Subject: Cordless vacuum robot for pool floors

Hello,

We sell pool equipment to owners of small private pools. Many have a flat floor and no fixed cleaning system, and they dislike trailing a hose or a mains lead through the water. We want a cordless robot that vacuums the floor by itself, and we plan on 30,000 a year.

It should clean a flat floor of up to 70 m² on one charge, running for 1.8 hours at a rated 30 W. It must hold back grit of 0.25 mm and larger, and carry 0.5 kg of wet dirt before it needs emptying. Owners will drop it in at the edge, so it has to sink and settle the right way up without help.

Pools are up to 2 m deep, chlorinated or salted, and up to 32 °C. We need IP68 at that depth. With the machine shut, a 12 mm test finger must not reach anything that is driven.

It is stored on a shelf, so please stay within 420 x 370 x 195 mm, and within 3.6 kg dry. It comes out of the pool full of water, lifted with two hands; allow 40 N on each. The owner must be able to empty and rinse it without tools, and see at a glance whether it is working, needs emptying or needs charging.

We assemble in-house and have our own toolroom and plastics shop. Around us are regular suppliers of castings, turned and milled parts, pressings, springs, rubber, foam, textiles, wire goods, electronics and standard hardware.

Please send us a design we can take to tooling.

Regards,
Product manager, pool care

The designer's answer:

### What the pool asks for

- **Energy:** 30 W x 1.8 h = 54 Wh.
- **Drag:** I aim for 14 m/min (0.23 m/s). With about 0.04 m² of frontal area and a drag coefficient near 1, drag is 0.5 x 1000 x 0.04 x 0.23² = 1.1 N.
- **Coverage:** two 80 mm inlets side by side sweep 160 mm. In 108 minutes that is 14 x 108 x 0.16 = 242 m², over three times the 70 m² floor. The surplus pays for overlapping passes.
- **Depth:** 2 m of water is 20 kPa.
- **Lifting:** 40 N at each of two handles.

### Choosing how it moves

| Question | Chosen | Alternative and why it loses |
|---|---|---|
| Propulsion | The suction pump's own jet | Driven wheels. At about 2.6 N submerged weight and 0.4 friction they grip with 1.0 N, under the drag. Steel up to the 3.6 kg limit would cure that, but uses the whole mass allowance and adds a geared, sealed drive |
| Reversing | Two pumps, one outlet each, run in turn | One pump with a diverter: an extra actuator working in silty water |
| Steering | End wheels set by hand | A steering motor: another sealed drive. Wheels fixed straight would retrace one line |
| Dirt | A ring round the dry unit | A basket of the same 43 mm depth below it: 173 + 43 = 216 mm, over the 195 mm limit |

### A dry drum in a ring of dirt

A sealed drum holds battery, board and motors in the middle. The tray surrounds it and the pumps sit on top, under a dome. Water enters two 80 x 16 mm slots whose lips stand 8 mm off the floor. At 1 litre/s, flow under the lips is 0.001 / (2 x 192 x 8 mm²) = 0.3 m/s. Rubber flaps keep the dirt in. The water then rises through a flat 200 micron mesh to the pump.

### One litre a second, pushed backwards

Each nozzle passes about 34 x 24 mm, or 8 cm². At 1 kg/s the jet leaves at about 1.2 m/s and gives 1.2 N, close to the water's drag of 1.1 N. The two brush strips take about another 0.2 N, which leaves 1.0 N for the water and at most about 13 m/min, so the speed has to be tested.

The impeller needs an estimated 0.035 N m at 4,000 rpm, which is 0.035 x 419 = 15 W. A 540-size brushed motor drives it directly, with 0.09 N m at peak. There is no reducer, and the motor's own bushes carry the shaft. It draws 2.6 A x 11.1 V = 29 W, so about 14 W becomes heat. Both motors hang from a 2.5 mm aluminium plate, and pumped water washes its middle through a window in the housing roof. I expect a rise of about 20 K.

The running jet lifts its own outlet flap, and suction holds the idle one shut. Vanes behind each outlet leave gaps under 9 mm.

### Sinking the right way up

The drum displaces about a litre, so the robot needs ballast. Four stainless plates, 126 x 42 x 3 mm, weigh 0.5 kg and pull down with 4.3 N under water. That leaves an estimated 2.6 N on the floor, or 2.3 N with the air that stays trapped; without them it would float. They lie 27 to 33 mm above the floor. Two foam floats sit above 80 mm, so the pair turns the robot upright. Vents in dome, pods and handles let the air out, and so do the shell's until they are closed.

### A new line on every pass

The end wheels stand 1 mm higher than the side wheels, so the robot rocks on its side axle. The jet acts about 149 mm up and the drag near 80 mm, which presses the leading wheel down with 1.2 x 69 / 161 = 0.5 N. That wheel alone steers. One fork stands at 0° and the other at 5°, so the robot runs straight one way and returns on a radius of 161 / tan 5° = 1.8 m. It reverses at a wall, sensed by an accelerometer, or after 40 seconds.

### Keeping 20 kPa out

Housing and lid meet on a 3 mm O-ring squeezed 20 per cent, with eight screws. Outside pressure pushes the lid shut. Each shaft leaves through two greased lip seals, under a rubber disc that throws silt off.

### Lifting it full

Each handle is a hollow bar, 20.7 x 7.9 mm, made of two bonded mouldings. A 40 N pull at mid-span gives 40 x 196 / 4 = 1,960 N mm, or about 9 MPa in the leaning section. Four latches carry the tray. Even the whole 80 N is 20 N each.

### Pieces, materials and processes

At 30,000 a year, moulds suit nearly every plastic piece.

| Pieces | Material | Process and what it asks |
|---|---|---|
| Shell, tray, pods, handles and liners, volute | ABS | Injection moulded; drafted walls near 2.4 mm; slides for the tray's axle holes |
| Housing, lid, battery strap, clamp strips, outlet flaps, wheels | ABS | Injection moulded; the shaft seals' seats have no draft |
| Filter frame | ABS | Moulded onto the die-cut polyester mesh |
| Dome, lamp cover | PC | Injection moulded; a slide for each nozzle |
| Impellers, latches, forks, selectors, axle pins | Acetal | Injection moulded; it slides and flexes well |
| Inlet and drain flaps | Silicone | Die cut from sheet, so flat |
| Drain meshes | Polyester fabric | Die cut |
| Control and lamp boards | FR4 | Etched and populated |
| Socket cap | Silicone | Pressed in a shut mould |
| Brush strips | TPE | Injection moulded flat |
| Floats, battery pad | Foam | Pressed in a mould; die cut |
| Motor plate | Aluminium 5052 | Blanked, anodised |
| Ballast, latch pins | Stainless 316 | Blanked; cold headed |

**Bought:** motors, seals, O-rings, foam tape, screws, nuts, washers, flap pins, potting resin, connectors, gland, button, charging socket, and a 3S2P lithium-ion pack of 11.1 V and 6 Ah.

### Wires, building and emptying

There are no hoses. All leads stay in the drum except one four-core lead, which leaves through a gland to three potted lamps: working, clogged, low charge. Spare length lets the lid hang 70 mm clear while the plugs are pulled.

1. Screw the motors to their plate and the plate into the housing. Press in the seals and add the discs.
2. Fit the board. Fit out the lid with button, socket, probes and pack. Feed the lamps' lead through the gland, plug in and close.
3. Fit handles, floats, pods, lamps and drum to the shell, then volute, impellers and dome.
4. Fit the tray's flaps, ballast, brushes and wheels, lay in the filter, lower the top and shut the latches.

To empty it, the owner opens four latches, lifts the top off and pulls the filter out by two tabs. Laid in upside down, those tabs stop the shell from closing.

### Check against the brief

| Target | Verdict |
|---|---|
| 420 x 370 x 195 mm | Met: 376 x 334 x 173 mm |
| 3.6 kg | Not shown yet: 3.2 kg on estimate, but 3.28 kg with the heavier ballast for closed vents. That leaves under a tenth, so it has to be weighed |
| 30 W | To be tested in water; 29 W by calculation |
| 1.8 h | To be tested: 11.1 x 6 = 66.6 Wh, and 66.6 / 30 = 2.2 h from a new pack. That is enough until the pack is down to 54 / 66.6 = 81 per cent. A 5 Ah pack would give 55.5 / 30 = 1.85 h, with no reserve for ageing; the six 3 Ah cells have the same size, at a higher price and a longer charge |
| 70 m² | To be tested |
| Grit of 0.25 mm | Missed for the roughly 2 per cent of the water that enters by the shell's air vents and bleed holes, 35 mm² in all, unfiltered; the mesh itself holds back 0.2 mm. These openings must be closed, as mesh over them would hold the air back once wet, and ballast added for the air this traps. How much that air eats into the 2.3 N that keeps the robot down has to be tested |
| 0.5 kg of dirt | To be tested |
| Sinks upright | To be tested; 2.3 N is a small reserve |
| IP68 at 2 m | To be tested |
| Water at 32 °C, chlorine, salt | Motor cooling, ageing of the acetal and pitting of the anodised motor plate, which the pumped water wets, to be tested; a plate that pits needs a coating |
| 12 mm finger | Met: outlet gaps under 9 mm, and the mesh bars the way from the inlets |
| 40 N on each hand | Grip met: 9 MPa at mid-span and, with a notch factor of 3, 6 x 3 = 18 MPa at the air slots, against about 40 MPa at which ABS yields; the handles' legs and bond, latches and screws to be tested |
| No tools, visible state | No tools: met. Latch force to be tested. The model has no sensor for a clogged filter: either the motor current proves to show it, or a pressure sensor must be added |

**Weak spots still open:**

- Pump flow and torque have little margin; both must be measured in water before the impeller's mould is cut.
- The 40-second limit is at most about 9 m of travel, so a longer pool is not crossed in one run and its far end may stay dirty. The buyer has to name the longest pool, and the limit must rise to suit.
- There is no emergency stop, only a long press of the button. The controller must therefore stop the pumps when the water probes fall dry.
- The dome's air hole stays open. Its part over the idle pump, about 3 mm², draws in some 2 x 3 / 35 = 0.2 per cent of the water from above the robot, unfiltered. That too misses the grit limit: the hole needs a valve that shuts once the air is out, unless the buyer, still to be asked, allows this share.

### Open vents

The model that follows still has open vents and bleed holes in its shell, without the ballast to be added when they are closed. This holds up release, as grit gets round the filter. The shell's roof has to be drawn anew for it: with the openings merely left out, it doesn't come out as a closed solid. Closed, it would keep an estimated 45 cm³ of air, which lifts with 0.4 N and leaves 2.3 - 0.4 = 1.9 N on the floor. Ballast plates of 110 x 42 x 4 mm would add about 0.7 N and make up for that.

design.py (build123d, millimetres) builds the pieces and their assembly, and ends with product, the parts list, where each made piece names the folder of its shop programs. Its other words: bodies: what moves as one, the first standing still; joins: how the copies of a body hold; joints: a tree, each at 0 in the pose drawn; holds_by: the pair that keeps a setting, or hand, or load; lifted: off the floor for this move; stops: copies that meet at the end of a range; followers: pushed along until they touch; rolls: how it runs on the floor; cables: drawn only; order: each copy with the way it comes from, and how far; show: about six seconds of the product at work; along: threaded on before the wire is fixed; flexes: a piece that bends as the hinge; in_place: wound, tied or threaded where it sits; limbs: a latch, tab or flap that bends as part of its piece; yearly: how many are made in a year; spec: the ratings, loads, sizes and flows of such a product; drives: what moves each axis; tools: tool points with their payload. Part 1 of 3:

FILE: design.py
"""Cordless pool-floor vacuum robot: two jet pumps on a sealed battery unit, over a filter tray on four wheels."""
import functools
import math

from build123d import *


# X runs from pod to pod, Y across the handles. The body's pieces are drawn where they stand over the floor.
# An outline is a list of corners (x, y, radius), counter-clockwise; a symmetric one gives its first quarter or half.
WALL = 2.4
SEAM_Z = 66.5  # shell on tray
HEIGHT = 173

# Screws: ISO 7049 pan head, stainless
ST22, ST29, ST35 = 2.2, 2.9, 3.5
PILOT = {ST22: 1.7, ST29: 2.3, ST35: 2.8}
CLEAR = {ST22: 2.6, ST29: 3.3, ST35: 3.9}
BOSS = {ST22: 5, ST29: 6.5, ST35: 7.5}
WASHER_T = 0.5

# Shell
CROWN_Z, CROWN_FLAT_R, CROWN_ARC_R = 130, 66.5, 202
RIM_FLANK = [(143, 138, 140), (92, 171.5, 22), (64, 151.5, 40)]
SHELL_RIM = [(183.5, 48, 200), *RIM_FLANK]
SHELL_DRAFT, BLEND = 2, 1.5
PLATEAU, PLATEAU_RISE = [(105.5, 46, 14), (150, 109, 13), (126, 138.5, 110), (96, 164, 14), (45, 117.5, 20)], 2
POCKET, POCKET_DEPTH, POCKET_BANK = [(95, 48, 9), (141, 106, 10), (96, 152.5, 10), (46, 100, 9)], 6, 6
SCOOP_LOW, SCOOP_LOW_Z = [(65, 157, 14), (100, 188, 2)], 93
SCOOP_HIGH, SCOOP_HIGH_Z = [(45, 122.5, 25), (115, 186, 2)], 125
DOME_SEAT_Z = 127.5
THROAT = [(64, 17.5, 12), (17.5, 64, 12)]  # the opening to the pumps
VENT_R, VENT_L, VENT_W, VENT_SHIFT, VENT_DEPTH = 96, 35, 2, 2.4, 1.4
# The vents are open over VENT_OPEN only; with a bleed hole under each nozzle they let the last air out, and 2 per cent of the pumped water in
VENT_OPEN, BLEED_X, BLEED_D = 3, 78, 3
LAMP_Y, LAMP_PITCH, LAMP_D, LAMP_BAY_Z = -98, 15, 6, 126.5
LAMP_BAY = (56, 14)
LAMP_BOARD, LAMP_BOARD_Z, LAMP_SCREW_X, LAMP_LEAD_X, LAMP_FOOT_Z, LAMP_EAR_T = (42, 13), 120.5, 28.5, -7.5, 115, 2
BAY, BAY_Z = [(124, -41, 8), (163, -93, 3), (200, -93, 3), (200, 93, 3), (163, 93, 3), (124, 41, 8)], 80  # room for a float
RIBS = [(15, 151.5, 90, 15.5), (56, 151.5, 90, 15.5), (109, 160.4, 57, 29), (156, 108.5, 26, 14.5),
        (130.3, 137, 45, 11.4), (172.8, 69.7, 24, 12.6), (182, 29.5, 7, 17)]  # on the rim: x, y, bearing, reach
PROP_X, PROP_L = 134, 24  # holds the filter down beside a fork's well
GASKET, GASKET_INSET, GASKET_Z, LEDGE_INSET = (2, 2), 1.3, 65.2, 3.6  # foam tape in the seam, squeezed by a third

# Latches: u outward, v along the rim
LATCH_ANGLE, LATCH_SHIFT = 45, 4.7
LATCH_W, LATCH_T, LATCH_FACE_U, LATCH_FOOT_Z, LATCH_TOP_Z = 31, 3.3, 192.8, 47.5, 93.5
CHANNEL_W, CHANNEL_U, RAMP_U, LEDGE_Z, CATCH = 34, 189, 181, 81.5, 0.9
HOOK_W, HOOK_T, BARB_U = 9, 1, 180.8  # the springy tongue that carries the barb
NOOK_U, BEAD_U = 178, (181.9, 186.2)  # the hook reaches into a nook in the ramp, over the bead's crest
PIVOT_U, PIVOT_Z, PIVOT_D, PIVOT_L, PIVOT_HEAD, PIVOT_PLAY, KNURL_D = 188, 51, 3, 38, (4.6, 1.3), 0.2, 3.08
LUG_T, LUG_Z, LUG_V = 2.6, 44, 17.3

# Pods
POD = [(203, 0, 281), (170.5, 98, 6), (158, 98.5, 9), (114.5, 44, 12)]
POD_RISE, POD_BEVEL, POD_WALL, POD_BLEND = 7, 7.5, 2.2, 1
PANEL_HIGH, PANEL_LOW = [(215, 0, 5), (181, 108, 3), (132, 37, 3)], [(214, 0, 5), (185, 104, 3), (140.5, 39, 3)]
PANEL_CENTRE, PANEL_R = (46, 0, -172.5), 300
POD_SCREWS = [(156, -54), (171, 0), (156, 54)]
POD_VENT, POD_VENT_Z = (115, 125, 10), 125.3  # a notch in the skirt's highest edge lets the air out: from x, to x, width

# Handles: the four corners of the section, from the grip's end down to the foot
GRIP_X, GRIP_BOW = 48, 0.5
GRIP = [(117.5, 158.4), (123.8, 163.2), (136.2, 146.6), (129.9, 141.8)]
HANDLE_LEG = [
    [(58, 117, 158.1), (61, 123.3, 162.9), (63, 136, 146.3), (60, 129.7, 141.5)],
    [(68, 109, 152), (78, 113.5, 156), (79, 131, 138.5), (72, 126.5, 135.5)],
    [(74, 97, 141.5), (97, 101.5, 141.5), (92, 126, 127), (83, 123, 125)],
    [(77, 88.5, 130), (106, 96.5, 126), (97.5, 123.5, 114), (89, 121.5, 114)],
    [(79, 82, 118.5), (112.5, 93.5, 108), (101, 121.5, 101), (92.5, 120, 103.5)],
    [(80, 78, 109), (115.5, 92, 97), (103, 120, 92), (94.5, 119, 95)],
]
HANDLE_WALL, HANDLE_ROUND = 2.6, 3.2
HANDLE_SCREW, HANDLE_SEAT_Z = (98, 99), 107.5
HANDLE_VENT, HANDLE_VENT_X, HANDLE_VENT_Y = (10, 2.6), 36, 130.5  # in the grip's lower edge, clear of its most loaded middle: the hollow floods, but for 11 of its 32 cubic centimetres
DOWEL, DOWEL_D, DOWEL_Z = (79, 112), 3, 143.5  # the liner's pins stand in sockets of the handle

# Dome and pumps
DOME = [(72, 0, 135), (59, 59, 42), (0, 72, 135)]
DOME_STEP_Z, DOME_STEP, DOME_FLARE, DOME_ROUND = 159, 1.8, 1.2, 12
DOME_SCREW = 44.5
PIP_D, PIP_DEPTH, PIP_HOLE = 8, 0.6, 4  # the hole stands over the wall between the pumps, and lets the air out of both
NOZZLE_W, NOZZLE_LOW_Z, NOZZLE_HIGH_Z, NOZZLE_X, NOZZLE_LEAN, NOZZLE_WALL = 40, 134, 164.5, 84.5, 7, 2
FLAP_X, FLAP_Z, FLAP_PIN_D, FLAP_PIN_L, FLAP_BARREL, FLAP_T, HORN_Y = 78, 160.7, 2, 10, 5, 2, 10
FLAP_OPEN, FLAP_HEEL = 70, (-2.95, 3.4)  # where the heel of an open flap meets the nozzle, from its hinge
PUMP_Y = 31.5
IMPELLER_D, IMPELLER_Z, IMPELLER_DISH_Z = 44, 163, 157
# At 4000 rpm and 0.035 N m (11.1 V, 2.6 A) these blades send 3.6 cubic metres an hour through the eye and the nozzle: 1.2 N of thrust, 14 m a minute.
BLADE_Z, BLADES, BLADE_D, BLADE_T, BLADE_ROOT_R, BLADE_SWEEP, HUB_Z, EYE_D = 146, 3, 34, 1.4, 13, 70, 148, 30
GUARD_X, GUARD_PITCH = 55, 8.7  # vanes that keep a finger from the impeller
VOLUTE_Z, VOLUTE_WALL = 141, 2
SPIRAL = [(24.5, -24), (23, -44), (0, -60.5), (-27, -52), (-36, -28), (-24, -6)]

# Sealed unit
UNIT_R, UNIT_WALL, UNIT_LOW_Z, UNIT_JOINT_Z, UNIT_TOP_Z = 58.5, 3, 18, 74, 129
LID_R, SPIGOT_R, SEAL_CORD, SEAL_GAP, SEAL_W = 54, 53.4, 3, 2.4, 3.7
LID_SCREW_R, LID_SCREWS, SPRUE_D = 64, 8, 4
TOWER_R, TOWER_Z, TOWER_ANGLES = 76, 113, (30, 150, 210, 330)
MOTOR_D, MOTOR_L, MOTOR_Z, MOTOR_BOSS, MOTOR_PITCH, MOTOR_TAB = 35.8, 50, 119, 13, 25, 11.8  # 540 frame: two M3 at 25, pilot 13
SHAFT_D, SHOULDER_D, TIP_D, TIP_FLAT, ARMATURE_D = 5, 4.4, 3, 1, 23
PLATE_T, PLATE_SCREWS = 2.5, [(24, 28), (25.5, 0), (24, -28), (-24, 28), (-25.5, 0), (-24, -28)]
# The pumped water washes the motors' plate through a window in the roof, and takes a motor's 14 W of loss at about 20 K.
WINDOW_R, WINDOW_Z, WINDOW_RING, WINDOW_GROOVE = 14.4, 125, (34, 2), (16.4, 19, 1.5)
LIP_SEAL, LIP_SEAL_Z, SLINGER, SLINGER_Z = (11, 4), 126.5, (12, 4.3, 1.5), 136  # two seals to a shaft with grease between, and over them a disc, stretched on to the shaft, that runs 1 clear of the housing and flings silt off
BOARD_T, BOARD_Z, BOARD_R, BOARD_SCREW = 1.6, 110, 50.5, (37, 24)
GLAND_X, GLAND_Z, LAMP_LEAD_D, GLAND_RING = -64, 94, 4, 1
VH, XH = 3.96, 2.5  # JST connector pitches
# The board's sockets: pitch, ways, place on the board
SOCKETS = {"J1": (VH, 3, (43, 4)), "J2": (VH, 2, (26, 33.5)), "J3": (VH, 2, (26, -33.5)), "J4": (XH, 2, (43, -10)),
           "J5": (XH, 2, (-43, -8)), "J6": (XH, 2, (-43, 8)), "J7": (XH, 4, (-22, 0))}
CELL_D, PACK_L, PACK_Z, STRAP_Y, STRAP_Z = 18.5, 68, 23.7, 43, 31  # 18650 cells, 3S2P
BUTTON_X, BUTTON_D, BUTTON_TRAVEL, SOCKET_X, SOCKET_D = -39.5, 12, 1.5, 39.5, 8
PROBE, PROBE_D, PROBE_L, PROBE_CORD, PROBE_NUT, PAD_T = (-37, 18), 4, 12, 1, (7, 3.2), 4  # the probes are M4 screws on O-rings
TAG_T, TAG_BEND, TAG_TAIL = 0.3, 5.5, 8.5
CRADLE_RIB, CRADLE_T = (17, 27), 1.8
TETHER_Y, TETHER_W, TETHER_T, TETHER_Z = 21, 5, 1.4, 17
PANEL_RING, SQUEEZE = 0.8, 0.8  # a rubber ring as fitted, and what is left of any flat rubber's thickness

# Tray
TRAY_RIM = [*POD[:2], (161, 98.4, 1.5), *RIM_FLANK]
DECK_Z, FLOOR_Z, BILGE_R, BILGE_SLOPE, BILGE_ROUND = 58, 16, 144, 30, 4
BASIN_FLANK = [(156, 90, 170), (118, 138, 25)]
BASIN = [(130, 33, 18), (173, 33, 10), *BASIN_FLANK, (33, 138, 11), (33, 108, 8)]
COLLAR_R = 55
INLET, INLET_SIZE, INLET_LOW_Z, INLET_TOP_Z = (76, -46), (16, 80), 8, 34  # 0.3 m/s under the lips
STRIP_X, STRIP_PITCH, STRIP_T, RUBBER_T = 92, 56, 2.6, 1.5
DRAIN, DRAIN_PITCH, DRAIN_SLOT, SPIGOT_D = (76, 68), 36, (4, 23), 4.6
BALLAST_Y, BALLAST, BALLAST_PITCH, BALLAST_HOLE, BALLAST_Z = 82, (126, 42, 3), 60, 4.5, 27  # two stacks of two: flooded, the robot weighs 2.6 N under water, and 2.3 with the air that the vents leave
BRUSH, BRUSH_L, BRUSH_H, BRUSH_T, BRUSH_TAB, BRUSH_TAB_PITCH = (62.2, INLET[1]), 80, 16.4, 3, 6, 32  # along its inlet, and 0.4 longer than the gap to the floor
BRISTLE, BRISTLE_PITCH, BRISTLES = (1.5, 0.8), 3.2, 25  # a strip drags with about 0.1 N
FILTER = [(137, 25, 14), (179, 25, 3), (159, 92, 170), (119.5, 141.5, 28)]
FILTER_T, MESH_T, FILTER_GAP, FOAM_TAPE = 3, 0.3, 1.35, (4, 2)
FILTER_BORDER, SPOKES, FILTER_RIB_T, FILTER_RIB_Z = 8.5, (0, 35, 60, 90, 120, 145), 2, 73
LIFT_TAB, LIFT_TAB_Z = (108, 128), 86  # the filter is lifted by these; upside down it stands on them, and the shell won't shut

# Wheels
WHEEL_D, AXLE_D, AXLE_PLAY, AXLE_HEAD = 50, 5, 0.3, 12.5
NECK_D, NECK_HOLE, NECK_L, BARB_W, SLIT = 4, 4.2, 3.8, 2.8, (1.6, 10)  # where a pin snaps through its far lug: each half gives 0.5
SIDE_WHEEL_Y, SIDE_WHEEL_W, BRACKET_Y, BRACKET_W, BRACKET_Z, INNER_BRACKET_Y = 127, 6, 137.5, 26, 16.5, 116
END_WHEEL_X, DISC_Y, DISC_T, DRUM_D = 161, 11.5, 3, 26
FORK_W, FORK_L, FORK_T, FORK_TOP_Z = 36, 27, 3, 55.5
STEM_D, WELL_Z, SELECTOR_R, STEER, CLICK, NOTCH = 10, 67, 19, 20, 5, 0.9
NOTCH_FLANK, FORK_PLAY = 35, 0.3  # the flanks of notch and tooth, from upright; a fork's end play in its well
# The end wheels stand ROCK higher than the side wheels. The jet, high over the water's drag, rocks the robot on to its leading wheel with 0.5 N,
# and that wheel alone steers. With the forks at SETTINGS it runs straight to the front and back on an arc of 1.8 m radius, so each pass takes a new line;
# it turns back at a wall, or after 40 seconds
ROCK, SETTINGS = 1, (0, 5)

AXLE_Z = WHEEL_D / 2
END_AXLE_Z = AXLE_Z + ROCK
DECK_TOP_Z = DECK_Z + WALL
FILTER_Z = DECK_TOP_Z + FILTER_GAP
SQUEEZED = SQUEEZE * RUBBER_T
FILTER_TOP_Z = FILTER_Z + FILTER_T + MESH_T
SIGNS = (1, -1)
TURNS = (Rot(0, 0, 0), Rot(0, 0, 180))
LOW = (Align.CENTER, Align.CENTER, Align.MIN)
LATCHES = [Rot(0, 0, a + s * LATCH_ANGLE) * Pos(0, s * LATCH_SHIFT) for a in (0, 180) for s in SIGNS]
FORKS = [turn * Pos(END_WHEEL_X, 0) * Rot(0, 0, setting) for turn, setting in zip(TURNS, SETTINGS)]


def tan(degrees):
    return math.tan(math.radians(degrees))


def polar(r, degrees):
    return r * math.cos(math.radians(degrees)), r * math.sin(math.radians(degrees))


def four(x, y):
    return [(a * x, b * y) for a in SIGNS for b in SIGNS]


def halved(half):
    """An outline from its +Y half."""
    return half + [(x, -y, r) for x, y, r in reversed(half) if y]


def quartered(quarter):
    """An outline from its first quarter."""
    return halved(quarter + [(-x, y, r) for x, y, r in reversed(quarter) if x])


def oblong(length, width, r, x=0, y=0):
    return [(x + a * length / 2, y + b * width / 2, r) for a, b in ((1, 1), (-1, 1), (-1, -1), (1, -1))]


def runs(corners, inset):
    """Start, middle and end of the arc at each corner of an outline that is moved in by inset."""
    points, arcs = [Vector(x, y) for x, y, r in corners], []
    for k, p in enumerate(points):
        a, b = (p - points[k - 1]).normalized(), (points[(k + 1) % len(points)] - p).normalized()
        turn = math.atan2(a.cross(b).Z, a.dot(b))
        side, inward = math.copysign(1, turn), Vector(-a.Y - b.Y, a.X + b.X).normalized()
        r, p = max(corners[k][2] - side * inset, 0.3), p + inward * inset / math.cos(turn / 2)
        reach = r * abs(math.tan(turn / 2))
        arcs.append((p - a * reach, p + inward * side * r * (1 / math.cos(turn / 2) - 1), p + b * reach))
    return arcs


def outline(corners, z=0, inset=0):
    arcs = [[p + Vector(0, 0, z) for p in arc] for arc in runs(corners, inset)]
    return Wire([e for a, b in zip(arcs, arcs[1:] + arcs[:1]) for e in (Edge.make_three_point_arc(*a), Edge.make_line(a[2], b[0]))])


def drafted(corners, z0, z1, draft=0, inset=0):
    """The outline at z0, carried up or down to z1 while it narrows by the draft angle."""
    if not draft:
        return Solid.extrude(Face(outline(corners, z0, inset)), (0, 0, z1 - z0))
    return Solid.make_loft([outline(corners, z0, inset), outline(corners, z1, inset + abs(z1 - z0) * tan(draft))], ruled=True)


def post(d, z0, z1, at=(0, 0), draft=0):
    """A round boss or pin of diameter d at z0 that narrows toward z1."""
    plane, high = Plane((*at, z0), x_dir=(1, 0, 0), z_dir=(0, 0, z1 - z0)), abs(z1 - z0)
    return Solid.make_cone(d / 2, d / 2 - high * tan(draft), high, plane) if draft else Solid.make_cylinder(d / 2, high, plane)


def pilot(screw, mouth, floor, at=(0, 0)):
    """The cored hole in which a screw forms its thread."""
    return post(PILOT[screw] + 0.1, mouth, floor, at, 0.6)


def rod(d, start, end):
    way = Vector(end) - Vector(start)
    return Solid.make_cylinder(d / 2, way.length, Plane(start, z_dir=way))


def brick(x0, x1, y0, y1, z0, z1):
    return Solid.make_box(abs(x1 - x0), abs(y1 - y0), abs(z1 - z0), Plane((min(x0, x1), min(y0, y1), min(z0, z1))))


def wedge(x0, x1, y0, y1, z0, z1, draft=0.6):
    """A rib that narrows from z0 toward z1."""
    d = abs(z1 - z0) * tan(draft)
    (x0, x1), (y0, y1) = sorted((x0, x1)), sorted((y0, y1))
    return Solid.make_loft([Wire.make_polygon([(x0 + i, y0 + i, z), (x1 - i, y0 + i, z), (x1 - i, y1 - i, z), (x0 + i, y1 - i, z)]) for i, z in ((0, z0), (d, z1))], ruled=True)


def across(profile, width, widen=0):
    """A profile of (x, z) corners, width wide about Y = 0; with widen, that much wider for each millimetre of height."""
    low = min(z for x, z in profile)
    return Solid.make_loft([Wire.make_polygon([(x, s * (width + widen * (z - low)) / 2, z) for x, z in profile]) for s in SIGNS], ruled=True)


def turned(profile):
    """A profile of (r, z) corners revolved about Z."""
    return Solid.revolve(Face(Wire.make_polygon([(r, 0, z) for r, z in profile])), 360, Axis.Z)


def fin(path, thick, z0, z1, draft=0.6):
    """A curved wall along a smooth path, thick at z0 and thinner toward z1."""
    line, wires = Edge.make_spline([Vector(p) for p in path]), []
    steps = [k / (4 * len(path)) for k in range(4 * len(path) + 1)]
    for z, less in ((z0, 0), (z1, abs(z1 - z0) * tan(draft))):
        sides = [[line @ t + (line % t).cross(Vector(0, 0, s)) * (thick / 2 - less) + (line % t) * less * (1 - 2 * t) + Vector(0, 0, z) for t in steps] for s in SIGNS]
        a, b = sides[0], sides[1][::-1]
        wires.append(Wire([Edge.make_spline(a, parameters=steps), Edge.make_line(a[-1], b[0]), Edge.make_spline(b, parameters=steps), Edge.make_line(b[-1], a[0])]))
    return Solid.make_loft(wires, ruled=True)


def crown_z(r, lift=0):
    return CROWN_Z - CROWN_ARC_R + math.sqrt((CROWN_ARC_R + lift) ** 2 - max(r - CROWN_FLAT_R, 0) ** 2)


@functools.cache
def crown(lift=0):
    """All that lies under the shell's turned crown, raised by lift."""
    edge, top = 232, CROWN_Z + lift
    arc = Edge.make_three_point_arc((CROWN_FLAT_R, 0, top), (150, 0, crown_z(150, lift)), (edge, 0, crown_z(edge, lift)))
    rest = Wire.make_polygon([(edge, 0, crown_z(edge, lift)), (edge, 0, 0), (0, 0, 0), (0, 0, top), (CROWN_FLAT_R, 0, top)], close=False)
    return Solid.revolve(Face(Wire([arc, *rest.edges()])), 360, Axis.Z)


def terrace(low, high, flare=0.5):
    """A bank that follows the crown from low to high, each (outline, inset, lift), and runs on straight below and above."""
    def draped(corners, inset, lift, z=None):
        edges = [Edge.make_spline([(p.X, p.Y, z or crown_z(p.length, lift)) for p in (e @ (k / 6) for k in range(7))], parameters=list(range(7)))
                 for arcs in [runs(corners, inset)] for a, b in zip(arcs, arcs[1:] + arcs[:1]) for e in (Edge.make_three_point_arc(*a), Edge.make_line(a[2], b[0]))]
        return Wire(edges)
    return Solid.make_loft([draped(low[0], low[1] - flare, 0, 20), draped(*low), draped(*high), draped(high[0], high[1] + flare, 0, 170)], ruled=True)


def brink(shape, lift):
    """The edges of a shape along which its walls meet the crown at that lift."""
    def on_crown(e):
        spots = [e @ t for t in (0, 0.5, 1)]
        return all(math.hypot(p.X, p.Y) > CROWN_FLAT_R + 1 and abs(p.Z - crown_z(math.hypot(p.X, p.Y), lift)) < 0.01 for p in spots)
    return [e for e in shape.edges() if on_crown(e)]


def each_corner(shape):
    """A shape of the first quarter and its three mirror images."""
    other = shape.mirror(Plane.XZ)
    return [turn * s for s in (shape, other) for turn in TURNS]


@functools.cache
def shell_form(depth=0):
    """The shell as one solid, depth under its outer face."""
    slant = 0.4 * depth
    with BuildPart() as raised:
        add(terrace((quartered(PLATEAU), slant - 1, -1 - depth), (quartered(PLATEAU), slant + 3, PLATEAU_RISE + 1 - depth)))
        add(crown(PLATEAU_RISE - depth), mode=Mode.INTERSECT)
        if not depth:
            fillet(brink(raised.part, PLATEAU_RISE), 2 * BLEND)
    with BuildPart() as pocket:
        add(terrace((POCKET, POCKET_BANK + 0.7 - slant, -POCKET_DEPTH - 1 - depth), (POCKET, -0.7 - slant, PLATEAU_RISE + 1 - depth)))
        add(crown(-POCKET_DEPTH - depth), mode=Mode.SUBTRACT)
        if not depth:
            fillet(brink(pocket.part, -POCKET_DEPTH), BLEND)
    scoop = Solid.make_loft([outline([(-x, y, r) for x, y, r in side[::-1]] + side, z, -1.25 * depth) for side, z in ((SCOOP_LOW, SCOOP_LOW_Z), (SCOOP_HIGH, SCOOP_HIGH_Z))], ruled=True)
    ramp, nook, ledge, face = RAMP_U - slant, NOOK_U - depth, LEDGE_Z - depth, CHANNEL_U - depth
    channel = across([(face + 0.4, SEAM_Z - 10), (205, SEAM_Z - 10), (205, ledge + 28), (ramp - 28, ledge + 28), (nook - 0.3, ledge + ramp - nook + 0.3), (nook, ledge), (face - 0.4, ledge)],
                     CHANNEL_W - 1 + 2 * depth, 0.06)
    with BuildPart() as form:
        add(crown(-depth))
        add(drafted(quartered(SHELL_RIM), SEAM_Z - 2 * depth, 140, SHELL_DRAFT, depth - 2 * depth * tan(SHELL_DRAFT)), mode=Mode.INTERSECT)
        if not depth:
            fillet(brink(form.part, 0), BLEND)
        add(raised.part & brick(-200, 200, -200, 200, SEAM_Z + 5, 140))
        add(each_corner(pocket.part), mode=Mode.SUBTRACT)
        add([turn * scoop for turn in TURNS], mode=Mode.SUBTRACT)
        add([place * channel for place in LATCHES], mode=Mode.SUBTRACT)
        add([turn * drafted(BAY, BAY_Z - depth, 140, -1.5, -depth) for turn in TURNS], mode=Mode.SUBTRACT)
        add(drafted(quartered(DOME), DOME_SEAT_Z - depth, 134, -35, -DOME_FLARE - 0.4 - 0.5 * depth), mode=Mode.SUBTRACT)
        add(drafted(oblong(*LAMP_BAY, 2.5, y=LAMP_Y), LAMP_BAY_Z - depth, 133, -30, -0.5 * depth), mode=Mode.SUBTRACT)
    return form.part


def chevron(u):
    """One of the raised arrows on the ramp over a latch."""
    ramp = Plane((u, 0, LEDGE_Z + RAMP_U - u), x_dir=(1, 0, -1), z_dir=(1, 0, 1))
    arms = [(0.9, 0, 0.5), (-6.3, 6.6, 0.55), (-7.3, 5.6, 0.55), (-1.1, 0, 0.3)]
    return ramp.location * drafted(halved(arms), -0.5, 0.5, 12, -0.2)


def vent_grooves(more=0):
    """The four slots round the dome, grown by more."""
    groove = Rot(0, 0, LATCH_ANGLE) * drafted(oblong(VENT_W, VENT_L, 0.9, VENT_R, VENT_SHIFT), 120, 135, inset=-more)
    return each_corner(groove.cut(crown(PLATEAU_RISE - VENT_DEPTH - more)))


def rim_band(outer, inner, z0, z1, draft=0):
    """A band that follows the shell's rim and its steps round the latches, between two insets at z0; with draft it widens toward z1."""
    def within(inset, draft):
        half = CHANNEL_W / 2 - 0.2 + inset
        steps = [place * drafted(oblong(30, 2 * half, inset, CHANNEL_U - inset + 15), z0, z1, -draft) for place in LATCHES]
        return drafted(quartered(SHELL_RIM), z0, z1, draft, inset).cut(*steps)
    return within(outer, -draft).cut(within(inner, draft))


def make_gasket():
    with BuildPart() as tape:
        add(rim_band(GASKET_INSET, GASKET_INSET + GASKET[0], GASKET_Z, GASKET_Z + GASKET[1]))
    return tape.part


def make_shell():
    lamp_bosses = [(s * LAMP_SCREW_X, LAMP_Y) for s in SIGNS]
    towers = [polar(TOWER_R, a) for a in TOWER_ANGLES]
    ribs = [(Pos(x, y) * Rot(0, 0, bearing), reach) for x, y, bearing, reach in RIBS]
    with BuildPart() as room:
        add(shell_form(WALL))
        add([post(BOSS[ST35] + 5.5, HANDLE_SEAT_Z - WALL, 118, at, -1) for at in four(*HANDLE_SCREW)], mode=Mode.SUBTRACT)
        add([post(BOSS[ST35], TOWER_Z, 132, at, -1) for at in towers], mode=Mode.SUBTRACT)
        add([post(BOSS[ST22], LAMP_FOOT_Z + LAMP_EAR_T, 126, at, -1) for at in lamp_bosses], mode=Mode.SUBTRACT)
        add([s for place, reach in ribs for s in each_corner(place * wedge(-reach, 0, -0.6, 0.6, SEAM_Z, 122, -0.6))], mode=Mode.SUBTRACT)
    with BuildPart() as shell:
        add(shell_form())
        add(room.part, mode=Mode.SUBTRACT)
        add([s for place, reach in ribs for s in each_corner(place * wedge(-reach, -LEDGE_INSET - 0.4, -0.6, 0.6, SEAM_Z, FILTER_TOP_Z, 0.6))])  # their feet press the filter on its seal
        add([turn * wedge(PROP_X - 0.7, PROP_X + 0.7, -PROP_L / 2, PROP_L / 2, BAY_Z - 1, FILTER_TOP_Z) for turn in TURNS])
        add([s for place, reach in ribs[:4] for s in each_corner(place * wedge(-7.5, -LEDGE_INSET - 0.45, -0.55, 0.55, FILTER_TOP_Z, DECK_TOP_Z + 1.6, 3))])  # their toes centre the shell in the tray's rim
        bead = across([(BEAD_U[0] - 1.2, LEDGE_Z - 0.5), (CHANNEL_U - 0.6, LEDGE_Z - 0.5), (CHANNEL_U - 0.7, LEDGE_Z + 0.1), (BEAD_U[1], LEDGE_Z + CATCH), (BEAD_U[0], LEDGE_Z + CATCH)], LATCH_W - 3)
        add([place * s for place in LATCHES for s in (bead, chevron(NOOK_U - 1.3), chevron(NOOK_U - 4.3))])
        add(drafted(quartered(THROAT), 120, 130), mode=Mode.SUBTRACT)
        add(vent_grooves(), mode=Mode.SUBTRACT)
        add(each_corner(Rot(0, 0, LATCH_ANGLE) * drafted(oblong(VENT_W - 0.2, VENT_OPEN, 0.6, VENT_R, VENT_SHIFT), 120, 135)), mode=Mode.SUBTRACT)
        add([*[post(BLEED_D, 126, 135, (s * BLEED_X, 0)) for s in SIGNS],
             *[post(LAMP_D + 0.4, 122, 130, (k * LAMP_PITCH, LAMP_Y)) for k in (-1, 0, 1)],
             *[pilot(ST22, LAMP_FOOT_Z + LAMP_EAR_T, LAMP_BAY_Z - WALL, at) for at in lamp_bosses],
             *[pilot(ST35, TOWER_Z, TOWER_Z + 12, at) for at in towers],
             *[post(BOSS[ST35] + 0.4, HANDLE_SEAT_Z, 120, at, -1) for at in four(*HANDLE_SCREW)]], mode=Mode.SUBTRACT)
        add([*[post(CLEAR[ST35], 100, 110, at) for at in four(*HANDLE_SCREW)],
             *[post(CLEAR[ST35], 120, 130, at) for at in four(DOME_SCREW, DOME_SCREW)],
             *[turn * post(CLEAR[ST29], 75, 82, at) for at in POD_SCREWS for turn in TURNS]], mode=Mode.SUBTRACT)
    return shell.part


@functools.cache
def pod_form(depth=0):
    """A pod as one solid, depth under its outer face."""
    slant = 0.5 * depth
    panel = Pos(PANEL_CENTRE) * Rot(90, 0, 0) * Rot(0, 0, -90) * Solid.make_sphere(PANEL_R - depth)
    sunk = terrace((halved(PANEL_LOW), -slant, -6 - depth), (halved(PANEL_HIGH), -slant, POD_RISE + 0.5 - depth)).cut(panel)
    with BuildPart() as form:
        add(terrace((halved(POD), depth + 0.6, -5 - slant), (halved(POD), POD_BEVEL + 0.5 + 0.8 * depth, POD_RISE + 0.8 - 0.4 * depth), 2))
        add(crown(POD_RISE - depth), mode=Mode.INTERSECT)
        add(sunk, mode=Mode.SUBTRACT)
        add(brick(100, 220, -120, 120, 0, SEAM_Z - depth), mode=Mode.SUBTRACT)
        if not depth:
            fillet(brink(form.part, POD_RISE), POD_BLEND)
            fillet([e for e in form.faces().filter_by(GeomType.SPHERE)[0].edges() if e.center().X < POD[1][0] - 5], POD_BLEND)
    return form.part


@functools.cache
def pod_seat(gap=0.1):
    """The shell's plain body, on which a pod lies."""
    return (drafted(quartered(SHELL_RIM), SEAM_Z - 5, 140, SHELL_DRAFT, -0.4 - gap) & crown(gap)).cut(drafted(BAY, BAY_Z + gap, 140, -1.5, 0.3))


def pod_vent():
    start, end, width = POD_VENT
    return wedge(start, end, -width / 2, width / 2, POD_VENT_Z - 4, POD_VENT_Z, 3)


def make_pod():
    with BuildPart() as pod:
        add(pod_form())
        add(pod_form(POD_WALL), mode=Mode.SUBTRACT)
        add([pod_seat(), pod_vent()], mode=Mode.SUBTRACT)
        for at in POD_SCREWS:
            add(post(BOSS[ST29], BAY_Z, 125, at, -0.6) & pod_form(POD_WALL / 2))
        add([pilot(ST29, BAY_Z, BAY_Z + 17 + 2.5 * bool(at[1]), at) for at in POD_SCREWS], mode=Mode.SUBTRACT)
    return pod.part


def make_float():
    with BuildPart() as block:
        add(drafted(halved([(166, 42, 4), (151, 42, 3), (149, 63, 3), (140.8, 63, 3), (124.2, 40.9, 8)]), BAY_Z, 120, 2))
        add(Pos(PANEL_CENTRE) * Rot(90, 0, 0) * Rot(0, 0, -90) * Solid.make_sphere(PANEL_R - POD_WALL - 0.1), mode=Mode.INTERSECT)
    return block.part


@functools.cache
def handle_rows():
    """The handle's sections from foot to foot, each as four corners in one plane."""
    half = [[(GRIP_X * k / 3, y + GRIP_BOW * (1 - (k / 3) ** 2), z) for y, z in GRIP] for k in range(4)] + HANDLE_LEG
    rows = [[(-x, y, z) for x, y, z in row] for row in half[:0:-1]] + half
    flat = []
    for a, b, c, d in ([Vector(p) for p in row] for row in rows):
        plane = Plane((a + b + c + d) / 4, x_dir=c - a, z_dir=(c - a).cross(d - b))
        flat.append((plane, [plane.to_local_coords(p) for p in (a, b, c, d)]))
    return flat


def handle_section(plane, corners, depth):
    """One section: four nearly flat faces with round edges."""
    arcs = runs([(p.X, p.Y, HANDLE_ROUND) for p in corners], depth)
    return plane * Wire([e for a, b in zip(arcs, arcs[1:] + arcs[:1]) for e in (Edge.make_three_point_arc(*a), Edge.make_line(a[2], b[0]))])


@functools.cache
def handle_form(depth=0):
    return Solid.make_loft([handle_section(*row, depth) for row in handle_rows()])


@functools.cache
def handle_split():
    """All that lies under the seam between a handle and its liner, which follows the handle's outline as seen from above."""
    rows, chords = handle_rows(), []
    for k, (plane, corners) in enumerate(rows):
        before, after = rows[max(k - 1, 0)], rows[min(k + 1, len(rows) - 1)]
        outer, inner, ends = handle_section(plane, corners, 0), handle_section(plane, corners, HANDLE_WALL), []
        for corner, side in ((0, 1), (2, -1)):
            along = after[0].from_local_coords(after[1][corner]) - before[0].from_local_coords(before[1][corner])
            a, b = (max((edge @ (i / 600) for i in range(600)), key=along.cross(Vector(0, 0, side)).dot) for edge in (outer, inner))
            ends.append([b + (a - b) * f for f in (1.8, 1, 0.4, -0.2)])
        chords.append(ends[0] + [(ends[0][-1] + ends[1][-1]) / 2] + ends[1][::-1])
    seam = Shell.make_loft([Wire([Edge.make_spline(chord, parameters=[0, 1.6, 2.8, 4, 14, 24, 25.2, 26.4, 28])]) for chord in chords]).faces()[0]
    return Solid.extrude(seam, (0, 0, -110))


def handle_bosses():
    """A screw boss in each foot; it sits in the shell's counterbore."""
    spots = [(s * HANDLE_SCREW[0], HANDLE_SCREW[1]) for s in SIGNS]
    return [(post(BOSS[ST35] - 0.2, HANDLE_SEAT_Z, 145, at, -0.6) & handle_form(HANDLE_WALL / 2)).cut(pilot(ST35, HANDLE_SEAT_Z, HANDLE_SEAT_Z + 23, at)) for at in spots]


FOOT_LIFT = 0.1 - POCKET_DEPTH
DOWELS = [(s * DOWEL[0], DOWEL[1]) for s in SIGNS]


def handle_sockets():
    return [(post(DOWEL_D + 3.2, DOWEL_Z, HEIGHT, at, -0.6) & handle_form(HANDLE_WALL / 2)).cut(post(DOWEL_D + 0.1, DOWEL_Z, DOWEL_Z + 5, at, 0.6)) for at in DOWELS]


def liner_pins():
    return [(post(DOWEL_D + 1.4, DOWEL_Z, DOWEL_Z - 20, at, -0.6) & handle_form(HANDLE_WALL / 2)).fuse(post(DOWEL_D, DOWEL_Z, DOWEL_Z + 4, at, 0.6)) for at in DOWELS]


def liner_vents():
    return [drafted(oblong(*HANDLE_VENT, 1, s * HANDLE_VENT_X, HANDLE_VENT_Y), 141, 148.5, -0.6) for s in SIGNS]


def make_handle():
    with BuildPart() as handle:
        add(handle_form())
        add(crown(FOOT_LIFT), mode=Mode.SUBTRACT)
        add(handle_form(HANDLE_WALL), mode=Mode.SUBTRACT)
        add(handle_split(), mode=Mode.SUBTRACT)
        add(handle_bosses() + handle_sockets())
    return handle.part


def make_handle_liner():
    with BuildPart() as liner:
        add(handle_form())
        add(crown(FOOT_LIFT), mode=Mode.SUBTRACT)
        add(handle_form(HANDLE_WALL), mode=Mode.SUBTRACT)
        add(handle_split(), mode=Mode.INTERSECT)
        add(liner_vents(), mode=Mode.SUBTRACT)
        add(liner_pins())
    return liner.part


@functools.cache
def dome_form(depth=0):
    """The dome without its nozzles, depth under its outer face."""
    with BuildPart() as form:
        add(drafted(quartered(DOME), DOME_STEP_Z - 4, HEIGHT - depth, 5, DOME_STEP - 0.3 + depth))
        fillet(form.faces().sort_by(Axis.Z)[-1].edges(), DOME_ROUND - depth)
        add(drafted(quartered(DOME), DOME_SEAT_Z - depth, DOME_STEP_Z - depth, math.degrees(DOME_FLARE / (DOME_STEP_Z - DOME_SEAT_Z)), depth - DOME_FLARE))
    return form.part


def nozzle_x(z, back=0):
    """The slanted front of a nozzle."""
    return NOZZLE_X - back - (z - NOZZLE_LOW_Z) * tan(NOZZLE_LEAN)


SEAT_BACK = nozzle_x(FLAP_Z) - FLAP_X + FLAP_BARREL / 2 - 2.5


def nozzle_duct():
    """The passage through a nozzle, and the room between its cheeks in which the flap hangs."""
    w, low, high = NOZZLE_W - 2 * NOZZLE_WALL, NOZZLE_LOW_Z + NOZZLE_WALL, NOZZLE_HIGH_Z - NOZZLE_WALL
    duct = Rot(0, 90, 0) * drafted(oblong(high - low - 3, w - 2.4, 1, -(high + low) / 2), 90, 52, 0.7, -0.2)
    room = across([(nozzle_x(low, SEAT_BACK + FLAP_T / 2), low), (90, low - 0.2), (90, 170), (FLAP_X - FLAP_BARREL / 2 - 0.5, 170), (FLAP_X - FLAP_BARREL / 2 - 0.4, FLAP_Z - 3), (nozzle_x(FLAP_Z - 3, SEAT_BACK + FLAP_T / 2), FLAP_Z - 3.1)], w)
    return [duct, room]


def make_dome(drilled=True):
    with BuildPart() as nozzle:
        add(across([(56, NOZZLE_LOW_Z - 0.4), (NOZZLE_X, NOZZLE_LOW_Z), (nozzle_x(NOZZLE_HIGH_Z), NOZZLE_HIGH_Z), (56, NOZZLE_HIGH_Z)], NOZZLE_W + 0.6, -0.025))
        fillet(nozzle.faces().sort_by(Axis.Z)[-1].edges().sort_by(Axis.X)[-1], 3)
        fillet([e for e in nozzle.faces().sort_by(Axis.Z)[0].edges() if abs(e.center().Y) > 1], NOZZLE_WALL)
    with BuildPart() as dome:
        add(dome_form())
        add([turn * nozzle.part for turn in TURNS])
        add([turn * drafted([(51, 5, 3), (50, 46, 36), (-50, 46, 36), (-51, 5, 3)], HEIGHT - 0.5, HEIGHT + 0.5, -50, 1) for turn in TURNS], mode=Mode.SUBTRACT)
        add(dome_form(WALL).cut(*[post(BOSS[ST35] - 0.5, VOLUTE_Z, HEIGHT, at, -0.6) for at in four(DOME_SCREW, DOME_SCREW)]), mode=Mode.SUBTRACT)
        add([turn * s for s in nozzle_duct() for turn in TURNS], mode=Mode.SUBTRACT)
        add([post(PIP_D, HEIGHT, HEIGHT - PIP_DEPTH, draft=45), post(PIP_HOLE, HEIGHT - WALL - 1, HEIGHT)], mode=Mode.SUBTRACT)
        add([pilot(ST35, VOLUTE_Z, HEIGHT - WALL - 0.4, at) for at in four(DOME_SCREW, DOME_SCREW)], mode=Mode.SUBTRACT)
        if drilled:
            add([rod(FLAP_PIN_D + 0.3, (s * FLAP_X, -25, FLAP_Z), (s * FLAP_X, 25, FLAP_Z)) for s in SIGNS], mode=Mode.SUBTRACT)
    return dome.part


@functools.cache
def tray_form(depth=0):
    """The tray as one solid, depth under its outer face."""
    with BuildPart() as bilge:
        with BuildSketch(Plane.XZ) as profile:
            Polygon((0, FLOOR_Z + depth), (BILGE_R - depth / 4, FLOOR_Z + depth), (200, FLOOR_Z + depth + (200 - BILGE_R + depth / 4) * tan(BILGE_SLOPE)), (200, 80), (0, 80), align=None)
            fillet(profile.vertices().group_by(Axis.Y)[0].sort_by(Axis.X)[-1], 30 - depth)
        revolve(profile.sketch, Axis.Z)
    with BuildPart() as basin:
        add(drafted(quartered(BASIN), DECK_Z + 4, 10, 1.5, depth - 0.3))
        add(bilge.part, mode=Mode.INTERSECT)
        walls = [f for f in basin.faces() if abs(f.normal_at().Z) < 0.1]
        fillet([e for f in walls for e in f.edges() if e.bounding_box().max.Z < DECK_Z], BILGE_ROUND - depth)
    recess = across([(CHANNEL_U - depth - 0.3, DECK_Z - 1), (205, DECK_Z - 1), (205, 75), (CHANNEL_U - depth + 0.2, 75)], CHANNEL_W - 2 + 2 * depth)
    with BuildPart() as form:
        add(drafted(quartered(TRAY_RIM), SEAM_Z + depth, DECK_Z + depth, 5, depth - depth * tan(5)))
        add([place * recess for place in LATCHES], mode=Mode.SUBTRACT)
        add(basin.part)
    return form.part


STRIP_SCREWS = [(STRIP_X, INLET[1] + s * STRIP_PITCH / 2) for s in SIGNS]
DRAIN_SCREWS = [(STRIP_X, DRAIN[1] + s * DRAIN_PITCH / 2) for s in SIGNS]
BALLAST_SCREWS = [(s * BALLAST_PITCH / 2, BALLAST_Y) for s in SIGNS]


def hanger(half, y0, y1, top, bottom, r):
    """A plate that hangs from top, drafted, with round lower corners."""
    with BuildPart() as plate:
        add(wedge(-half, half, y0, y1, top, bottom, 0.55))
        fillet(plate.faces().sort_by(Axis.Z)[0].edges().filter_by(Axis.Y), r)
    return plate.part


def axle_holes(far, face, near, z):
    """The small hole for a pin's neck in the far lug, with a lead-in from that lug's inner face, and the keyed hole under the pin's head."""
    neck, r = NECK_HOLE / 2, (AXLE_D + AXLE_PLAY) / 2
    bore = Pos(0, 0, z) * Rot(-90, 0, 0) * turned([(0, far), (neck, far), (neck, face - 0.8), (r, face + 0.1), (r, near), (0, near)])
    return bore.fuse(brick(-0.8, 0.8, face + 5, near, z, z - AXLE_D / 2 - 1.1))


TRACK_Z = WELL_Z + 0.4


def detent_track():
    """The notched arc on which a selector clicks, about its fork's stem."""
    top = TRACK_Z
    with BuildPart() as track:
        add(turned([(SELECTOR_R - 1.3, DECK_Z + 1), (SELECTOR_R + 1.3, DECK_Z + 1), (SELECTOR_R + 1.2, top), (SELECTOR_R - 1.2, top)]))
        add(drafted([(-5, 3.6, 0.3), (-25, 18, 0.3), (-25, -18, 0.3), (-5, -3.6, 0.3)], DECK_Z, 75, 1), mode=Mode.INTERSECT)
        mouth = (NOTCH + 0.05) * tan(NOTCH_FLANK)
        notch = Rot(0, 0, 90) * across([(0, top - NOTCH), (mouth, top + 0.05), (-mouth, top + 0.05)], 3.2)
        add([Rot(0, 0, angle) * Pos(-SELECTOR_R, 0) * notch for angle in range(-STEER, STEER + 1, CLICK)], mode=Mode.SUBTRACT)
        add([Rot(0, 0, -s * STEER) * wedge(-SELECTOR_R - 1.8, -SELECTOR_R + 2.4, s * 2.9, s * 5.6, DECK_Z + 1, top + 3) for s in SIGNS])
    return track.part

def make_tray(drilled=True):
    throat = oblong(*INLET_SIZE, 3, *INLET)
    wells = [(s * END_WHEEL_X, 0) for s in SIGNS]
    with BuildPart() as room:
        add(tray_form(WALL))
        add(post(2 * COLLAR_R + 5, FLOOR_Z, DECK_TOP_Z, draft=0.75), mode=Mode.SUBTRACT)
        for turn in TURNS:
            add(turn * drafted(throat, INLET_TOP_Z, FLOOR_Z, -1, -2.2), mode=Mode.SUBTRACT)
            add(turn * wedge(STRIP_X - 0.8, STRIP_X + 0.8, INLET[1] - 42, INLET[1] + 42, INLET_TOP_Z, FLOOR_Z, -0.6), mode=Mode.SUBTRACT)
            add([turn * post(BOSS[ST29], top, FLOOR_Z, at, -1) for spots, top in ((STRIP_SCREWS, INLET_TOP_Z), (DRAIN_SCREWS, FLOOR_Z + 11), (BALLAST_SCREWS, BALLAST_Z)) for at in spots], mode=Mode.SUBTRACT)
    with BuildPart() as lug:
        add(wedge(174, LATCH_FACE_U, -LUG_T / 2 - 0.2, LUG_T / 2 + 0.2, SEAM_Z, LUG_Z))
        fillet(lug.faces().sort_by(Axis.X)[-1].edges().sort_by(Axis.Z)[0], 4)
    half = BRACKET_W / 2 + 0.3
    with BuildPart() as outside:
        add(tray_form())
        add([place * Pos(0, s * LUG_V) * lug.part for place in LATCHES for s in SIGNS])
        for turn in TURNS:
            add(turn * hanger(half, BRACKET_Y - 3.2, BRACKET_Y + 0.2, DECK_Z + 1, BRACKET_Z, 3))
            add([turn * wedge(s * (half - 2.9), s * (half - 0.2), BRACKET_Y - 6.8, BRACKET_Y - 1.5, DECK_Z + 1, BRACKET_Z + 3, 0.55) for s in SIGNS])
            add(turn * hanger(half, INNER_BRACKET_Y - 0.2, INNER_BRACKET_Y + 3.2, DECK_Z + 1, BRACKET_Z, 3))
            add(turn * drafted(throat, FLOOR_Z + 1, INLET_LOW_Z, 1, -2.7))
            add(turn * drafted(oblong(BRUSH_T + 4, BRUSH_L + 4, 1.5, *BRUSH), FLOOR_Z + 1, FLOOR_Z - 5, 1))
    with BuildPart() as tray:
        add(outside.part)
        add(room.part, mode=Mode.SUBTRACT)
        add([post(STEM_D + 6, DECK_Z + 1, WELL_Z, at, 1) for at in wells])
        for turn in TURNS:
            add(turn * Pos(END_WHEEL_X, 0) * detent_track())
            add([turn * Pos(END_WHEEL_X, 0) * Rot(0, 0, a) * wedge(STEM_D / 2 + 1, reach, -0.9, 0.9, DECK_Z + 1, SEAM_Z - 0.6) for a, reach in ((0, 20), (90, 21), (-90, 21))])  # brace the well
            add([turn * post(SPIGOT_D, z, z + s * SQUEEZED, at) for spots, z, s in ((STRIP_SCREWS, INLET_TOP_Z, 1), (DRAIN_SCREWS, FLOOR_Z, -1)) for at in spots])  # the screws seat on these, not on the rubber
        add(rim_band(GASKET_INSET - 0.2, LEDGE_INSET, GASKET_Z, DECK_Z + 1, 0.6))  # the gasket's ledge
        add(rim_band(GASKET_INSET - 0.1, LEDGE_INSET + 1.5, GASKET_Z, SEAM_Z + 1), mode=Mode.SUBTRACT)
        add([turn * drafted(oblong(1.8, 16, 0.8, SHELL_RIM[0][0] + 0.3), DECK_Z - 1, DECK_TOP_Z + 1) for turn in TURNS], mode=Mode.SUBTRACT)  # floods and drains a pod
        (end, _, _), (_, side, _) = FILTER[0], FILTER[-1]
        add([s for guide in (wedge(79.2, 80.8, side + 0.6, side + 6, DECK_Z + 1, FILTER_TOP_Z, 2), wedge(end + 0.6, end + 2.4, 6, 10, DECK_Z + 1, FILTER_TOP_Z, 2)) for s in each_corner(guide)])  # centre the filter
        add(post(2 * COLLAR_R - 0.4, DECK_TOP_Z + 1, FLOOR_Z - 1, draft=0.75), mode=Mode.SUBTRACT)
        add([post(STEM_D + 0.3, DECK_Z - 1, WELL_Z + 1, at) for at in wells], mode=Mode.SUBTRACT)
        for turn in TURNS:
            add(turn * drafted(throat, INLET_TOP_Z + 1, INLET_LOW_Z - 1, -1), mode=Mode.SUBTRACT)
            slot = -BRUSH_T / 2 - 0.05, BRUSH_T / 2 + 0.05
            add(turn * Pos(*BRUSH) * wedge(*slot, -BRUSH_L / 2, BRUSH_L / 2, FLOOR_Z, FLOOR_Z - 6, -0.55), mode=Mode.SUBTRACT)
            add([turn * Pos(*BRUSH) * Pos(0, k * BRUSH_TAB_PITCH) * brick(*slot, -BRUSH_TAB / 2, BRUSH_TAB / 2, FLOOR_Z, FLOOR_Z + 4) for k in (-1, 0, 1)], mode=Mode.SUBTRACT)
            add([turn * drafted(oblong(*DRAIN_SLOT, 1.6, DRAIN[0] + k * 7, DRAIN[1] + s * 13), FLOOR_Z - 1, FLOOR_Z + 4) for k in (-1, 0, 1) for s in SIGNS], mode=Mode.SUBTRACT)
            add([turn * pilot(ST29, top, FLOOR_Z + WALL, at) for spots, top in ((STRIP_SCREWS, INLET_TOP_Z + SQUEEZED), (BALLAST_SCREWS, BALLAST_Z)) for at in spots], mode=Mode.SUBTRACT)
            add([turn * pilot(ST29, FLOOR_Z - SQUEEZED, FLOOR_Z + 9, at) for at in DRAIN_SCREWS], mode=Mode.SUBTRACT)
            add(turn * axle_holes(INNER_BRACKET_Y - 1, INNER_BRACKET_Y + 3, 145, AXLE_Z), mode=Mode.SUBTRACT)
        if drilled:
            add([place * rod(PIVOT_D, (PIVOT_U, -21, PIVOT_Z), (PIVOT_U, 21, PIVOT_Z)) for place in LATCHES], mode=Mode.SUBTRACT)
    return tray.part


HOOK_Z = LEDGE_Z + CATCH


def make_latch():
    back, bar_z, tip = LATCH_FACE_U - LATCH_T, 85, NOOK_U + 0.4
    tail = (PIVOT_U - (DECK_Z - PIVOT_Z), PIVOT_Z - 2.4)  # meets the tray's deck when the latch stands open
    with BuildPart() as tab:
        add(across([(back - 0.8, bar_z - 1), (LATCH_FACE_U - 1, bar_z - 1), (LATCH_FACE_U - 1.6, LATCH_TOP_Z), (back - 0.9, LATCH_TOP_Z)], LATCH_W - 1))
        fillet(tab.faces().sort_by(Axis.Z)[-1].edges().filter_by(Axis.X), 3.5)
    with BuildPart() as latch:
        add(across([(back + 0.3, LATCH_FOOT_Z), (LATCH_FACE_U, LATCH_FOOT_Z), (LATCH_FACE_U, bar_z + 0.6), (back - 0.2, bar_z + 0.6)], LATCH_W))
        add(tab.part)
        for s in SIGNS:  # the bars reach the shell's bead before the barb does, draw it down on the foam and bear on it
            bar = Rot(0, -90, 0) * wedge(HOOK_Z, bar_z, s * (HOOK_W / 2 + 1.2), s * (LATCH_W / 2 - 1), -back - 0.5, -tip)
            add(bar.cut(across([(tip - 0.2, HOOK_Z - 0.1), (tip + 2, HOOK_Z - 0.1), (tip - 0.2, HOOK_Z + 1.1)], LATCH_W)))
        add(Rot(0, -90, 0) * wedge(HOOK_Z, HOOK_Z + HOOK_T + 0.15, -HOOK_W / 2, HOOK_W / 2, -back - 0.5, 1.5 - BARB_U))
        add(across([(BARB_U - 1.4, HOOK_Z + 0.4), (BARB_U - 0.3, LEDGE_Z + 0.1), (BARB_U + 0.3, LEDGE_Z + 0.1), (BARB_U + 1.3, HOOK_Z + 0.4)], HOOK_W - 1))
        for v in (s * v for s in SIGNS for v in (LATCH_W / 2 - 1.7, LATCH_W / 2 - 8)):
            ear = [(back + 1, PIVOT_Z + 3.2), (PIVOT_U - 1.5, PIVOT_Z + 3), tail, (tail[0] + 0.4, LATCH_FOOT_Z + 0.4), (back + 1, LATCH_FOOT_Z + 0.1)]
            add(Solid.make_loft([Wire.make_polygon([(x, v + k * (1.5 - (back - x) * 0.012), z) for x, z in ear]) for k in SIGNS], ruled=True))
        front = Plane((LATCH_FACE_U, 0, 0), x_dir=(0, 1, 0), z_dir=(1, 0, 0)).location
        add(front * drafted(oblong(21, 14, 1.5, y=72), -1.2, 0.3, -45), mode=Mode.SUBTRACT)
        add(front * drafted(oblong(29, 2.2, 1, y=bar_z - 0.7), -0.2, 0.7, 30))
        add([front * drafted(oblong(23, 2, 0.9, y=z), 0.2, -0.7, 25) for z in (54, 58)], mode=Mode.SUBTRACT)
        add(rod(PIVOT_D + PIVOT_PLAY, (PIVOT_U, -20, PIVOT_Z), (PIVOT_U, 20, PIVOT_Z)), mode=Mode.SUBTRACT)
    return latch.part


PIVOT_PROFILE = [(0, -PIVOT_L), (PIVOT_D / 2 - 0.4, -PIVOT_L), (PIVOT_D / 2, 0.7 - PIVOT_L), (PIVOT_D / 2, -LUG_T - 0.1), (KNURL_D / 2, -LUG_T), (KNURL_D / 2, 0),
                 (PIVOT_HEAD[0] / 2, 0), (PIVOT_HEAD[0] / 2, PIVOT_HEAD[1] - 0.6), (PIVOT_HEAD[0] / 2 - 0.9, PIVOT_HEAD[1]), (0, PIVOT_HEAD[1])]


def make_latch_pin():
    """The head bears on z = 0; a knurl under it holds the pin in one lug, and the latch turns on the plain shank."""
    with BuildPart() as pin:
        with BuildSketch(Plane.XZ) as profile:
            Polygon(*PIVOT_PROFILE, align=None)
        revolve(profile.sketch, Axis.Z)
    return pin.part


def wheel_bore():
    """Narrowest in the middle, where the mould's two pins meet."""
    return [post(AXLE_D + AXLE_PLAY, 0, s * FORK_W / 2, draft=-0.55) for s in SIGNS]


def make_side_wheel():
    """About Z; the smooth face looks up, and its tread's middle is at z = 0."""
    r, half = WHEEL_D / 2, SIDE_WHEEL_W / 2
    low, high = INNER_BRACKET_Y + 3.4 - SIDE_WHEEL_Y, BRACKET_Y - 3.4 - SIDE_WHEEL_Y
    with BuildPart() as wheel:
        with BuildSketch(Plane.XZ) as profile:
            Polygon((0, low), (4.9, low), (5, half - WALL), (r - 2.6, half - WALL), (r - 2.5, -half), (r - 0.1, -half), (r, 0), (r - 0.1, half), (5, half), (4.9, high), (0, high), align=None)
            fillet([v for v in profile.vertices() if abs(v.X - r + 0.1) < 0.01], 2)
        revolve(profile.sketch, Axis.Z)
        add(wheel_bore(), mode=Mode.SUBTRACT)
    return wheel.part


def make_end_wheel():
    """About Z: a thin running disc, and a drum that fills the fork."""
    r, drum, end = WHEEL_D / 2, DRUM_D / 2, FORK_W / 2 - FORK_T - 0.4
    low, high = DISC_Y - DISC_T / 2, DISC_Y + DISC_T / 2
    with BuildPart() as wheel:
        with BuildSketch(Plane.XZ) as profile:
            Polygon((0, -end), (4.6, -end), (4.9, low), (drum - 2.4, low), (drum - 1.9, 1 - end), (drum - 0.2, 1 - end), (drum + 0.2, low), (r, low), (r, high), (5, high), (4.9, end), (0, end), align=None)
            fillet(profile.vertices().group_by(Axis.X)[-1], 1.3)
        revolve(profile.sketch, Axis.Z)
        add([Rot(0, 0, a) * wedge(4, drum - 1, -0.8, 0.8, low + 0.5, 3 - end) for a in range(0, 360, 90)])
        add(wheel_bore(), mode=Mode.SUBTRACT)
    return wheel.part


def axle_pin(grip):
    """A headed pin whose split tip snaps behind the far lug; the head bears on z = 0."""
    r, neck = AXLE_D / 2, NECK_D / 2
    with BuildPart() as pin:
        with BuildSketch(Plane.XZ) as profile:
            Polygon((0, -grip - 3), (neck - 0.2, -grip - 3), (r, -grip - 0.6), (r, -grip), (neck, -grip), (neck, NECK_L - grip), (r, NECK_L + 0.5 - grip),
                    (r, 0), (AXLE_HEAD / 2, 0), (AXLE_HEAD / 2, 2.4), (0, 2.6), align=None)
            fillet(profile.vertices().group_by(Axis.X)[-1].sort_by(Axis.Y)[-1], 0.7)
        revolve(profile.sketch, Axis.Z)
        add(brick(-SLIT[0] / 2, SLIT[0] / 2, -4, 4, -grip - 4, SLIT[1] - grip), mode=Mode.SUBTRACT)
        add([brick(-4, 4, s * BARB_W / 2, s * 4, -grip - 4, -grip) for s in SIGNS], mode=Mode.SUBTRACT)  # flats, square to the slit: closed, the barb lies within the hole
        add(brick(-0.6, 0.6, 0, r + 0.8, -2.2, 0))  # keeps the slit upright, so that both halves bear the wheel on edge
    return pin.part


def make_side_pin():
    return axle_pin(BRACKET_Y - INNER_BRACKET_Y + 0.4)


def make_end_pin():
    return axle_pin(FORK_W + 0.4)


STEM_TOP_Z, STEM_FLAT = WELL_Z + 5, STEM_D / 2 - 1.2


def make_fork():
    half, leg = FORK_L / 2 + 0.3, FORK_W / 2
    with BuildPart() as fork:
        add(wedge(-half, half, -leg - 0.2, leg + 0.2, FORK_TOP_Z, FORK_TOP_Z - FORK_T, 0.55))
        add([hanger(half, s * (leg - FORK_T - 0.2), s * (leg + 0.2), FORK_TOP_Z, END_AXLE_Z - FORK_L / 2, FORK_L / 2 - 0.5) for s in SIGNS])
        add(post(STEM_D + 4, FORK_TOP_Z, DECK_Z, draft=3))  # thrust collar and stem
        add(post(STEM_D, DECK_Z, STEM_TOP_Z, draft=0.5))
        chamfer(fork.faces().sort_by(Axis.Z)[-1].edges(), 0.5)
        add(wedge(STEM_FLAT, 9, -6, 6, STEM_TOP_Z + 1, WELL_Z + 0.2, 0.55), mode=Mode.SUBTRACT)
        add(post(STEM_D - 3, FORK_TOP_Z - FORK_T - 1, DECK_Z + 5, draft=8), mode=Mode.SUBTRACT)
        add(pilot(ST29, STEM_TOP_Z, DECK_Z + 2), mode=Mode.SUBTRACT)
        add(axle_holes(-25, FORK_T - leg, 25, END_AXLE_Z), mode=Mode.SUBTRACT)
    return fork.part


def make_selector():
    low, hub, tip = WELL_Z + 0.5, STEM_D / 2 + 2.3, TRACK_Z - NOTCH + 0.15
    flank = 0.1 + (low + 0.1 - tip) * tan(NOTCH_FLANK)
    with BuildPart() as selector:
        add(post(2 * hub, low, STEM_TOP_Z + 1.8, draft=1))
        add(post(2 * hub, low, WELL_Z + FORK_PLAY, draft=1).cut(post(STEM_D + 0.1, low, WELL_Z, draft=-30)))  # a thrust ring over the well keeps the fork upright
        add(drafted(halved([(-3.5, 6, 0.5), (3.5 - SELECTOR_R, 3, 5), (-SELECTOR_R - 1.6, 3, 0.5)]), low, low + 1.6))
        add(Pos(-SELECTOR_R, 0) * Rot(0, 0, 90) * across([(-0.1, tip), (0.1, tip), (flank, low + 0.1), (-flank, low + 0.1)], 2.6))
        add(wedge(hub - 1, 15, -1.3, 1.3, low, STEM_TOP_Z + 1.7, 1))
        add(post(STEM_D + 0.1, low, STEM_TOP_Z, draft=0.5).cut(wedge(STEM_FLAT + 0.1, 9, -6, 6, STEM_TOP_Z + 1, low - 1, 0.55)), mode=Mode.SUBTRACT)
        add(post(CLEAR[ST29], low, STEM_TOP_Z + 3), mode=Mode.SUBTRACT)
    return selector.part
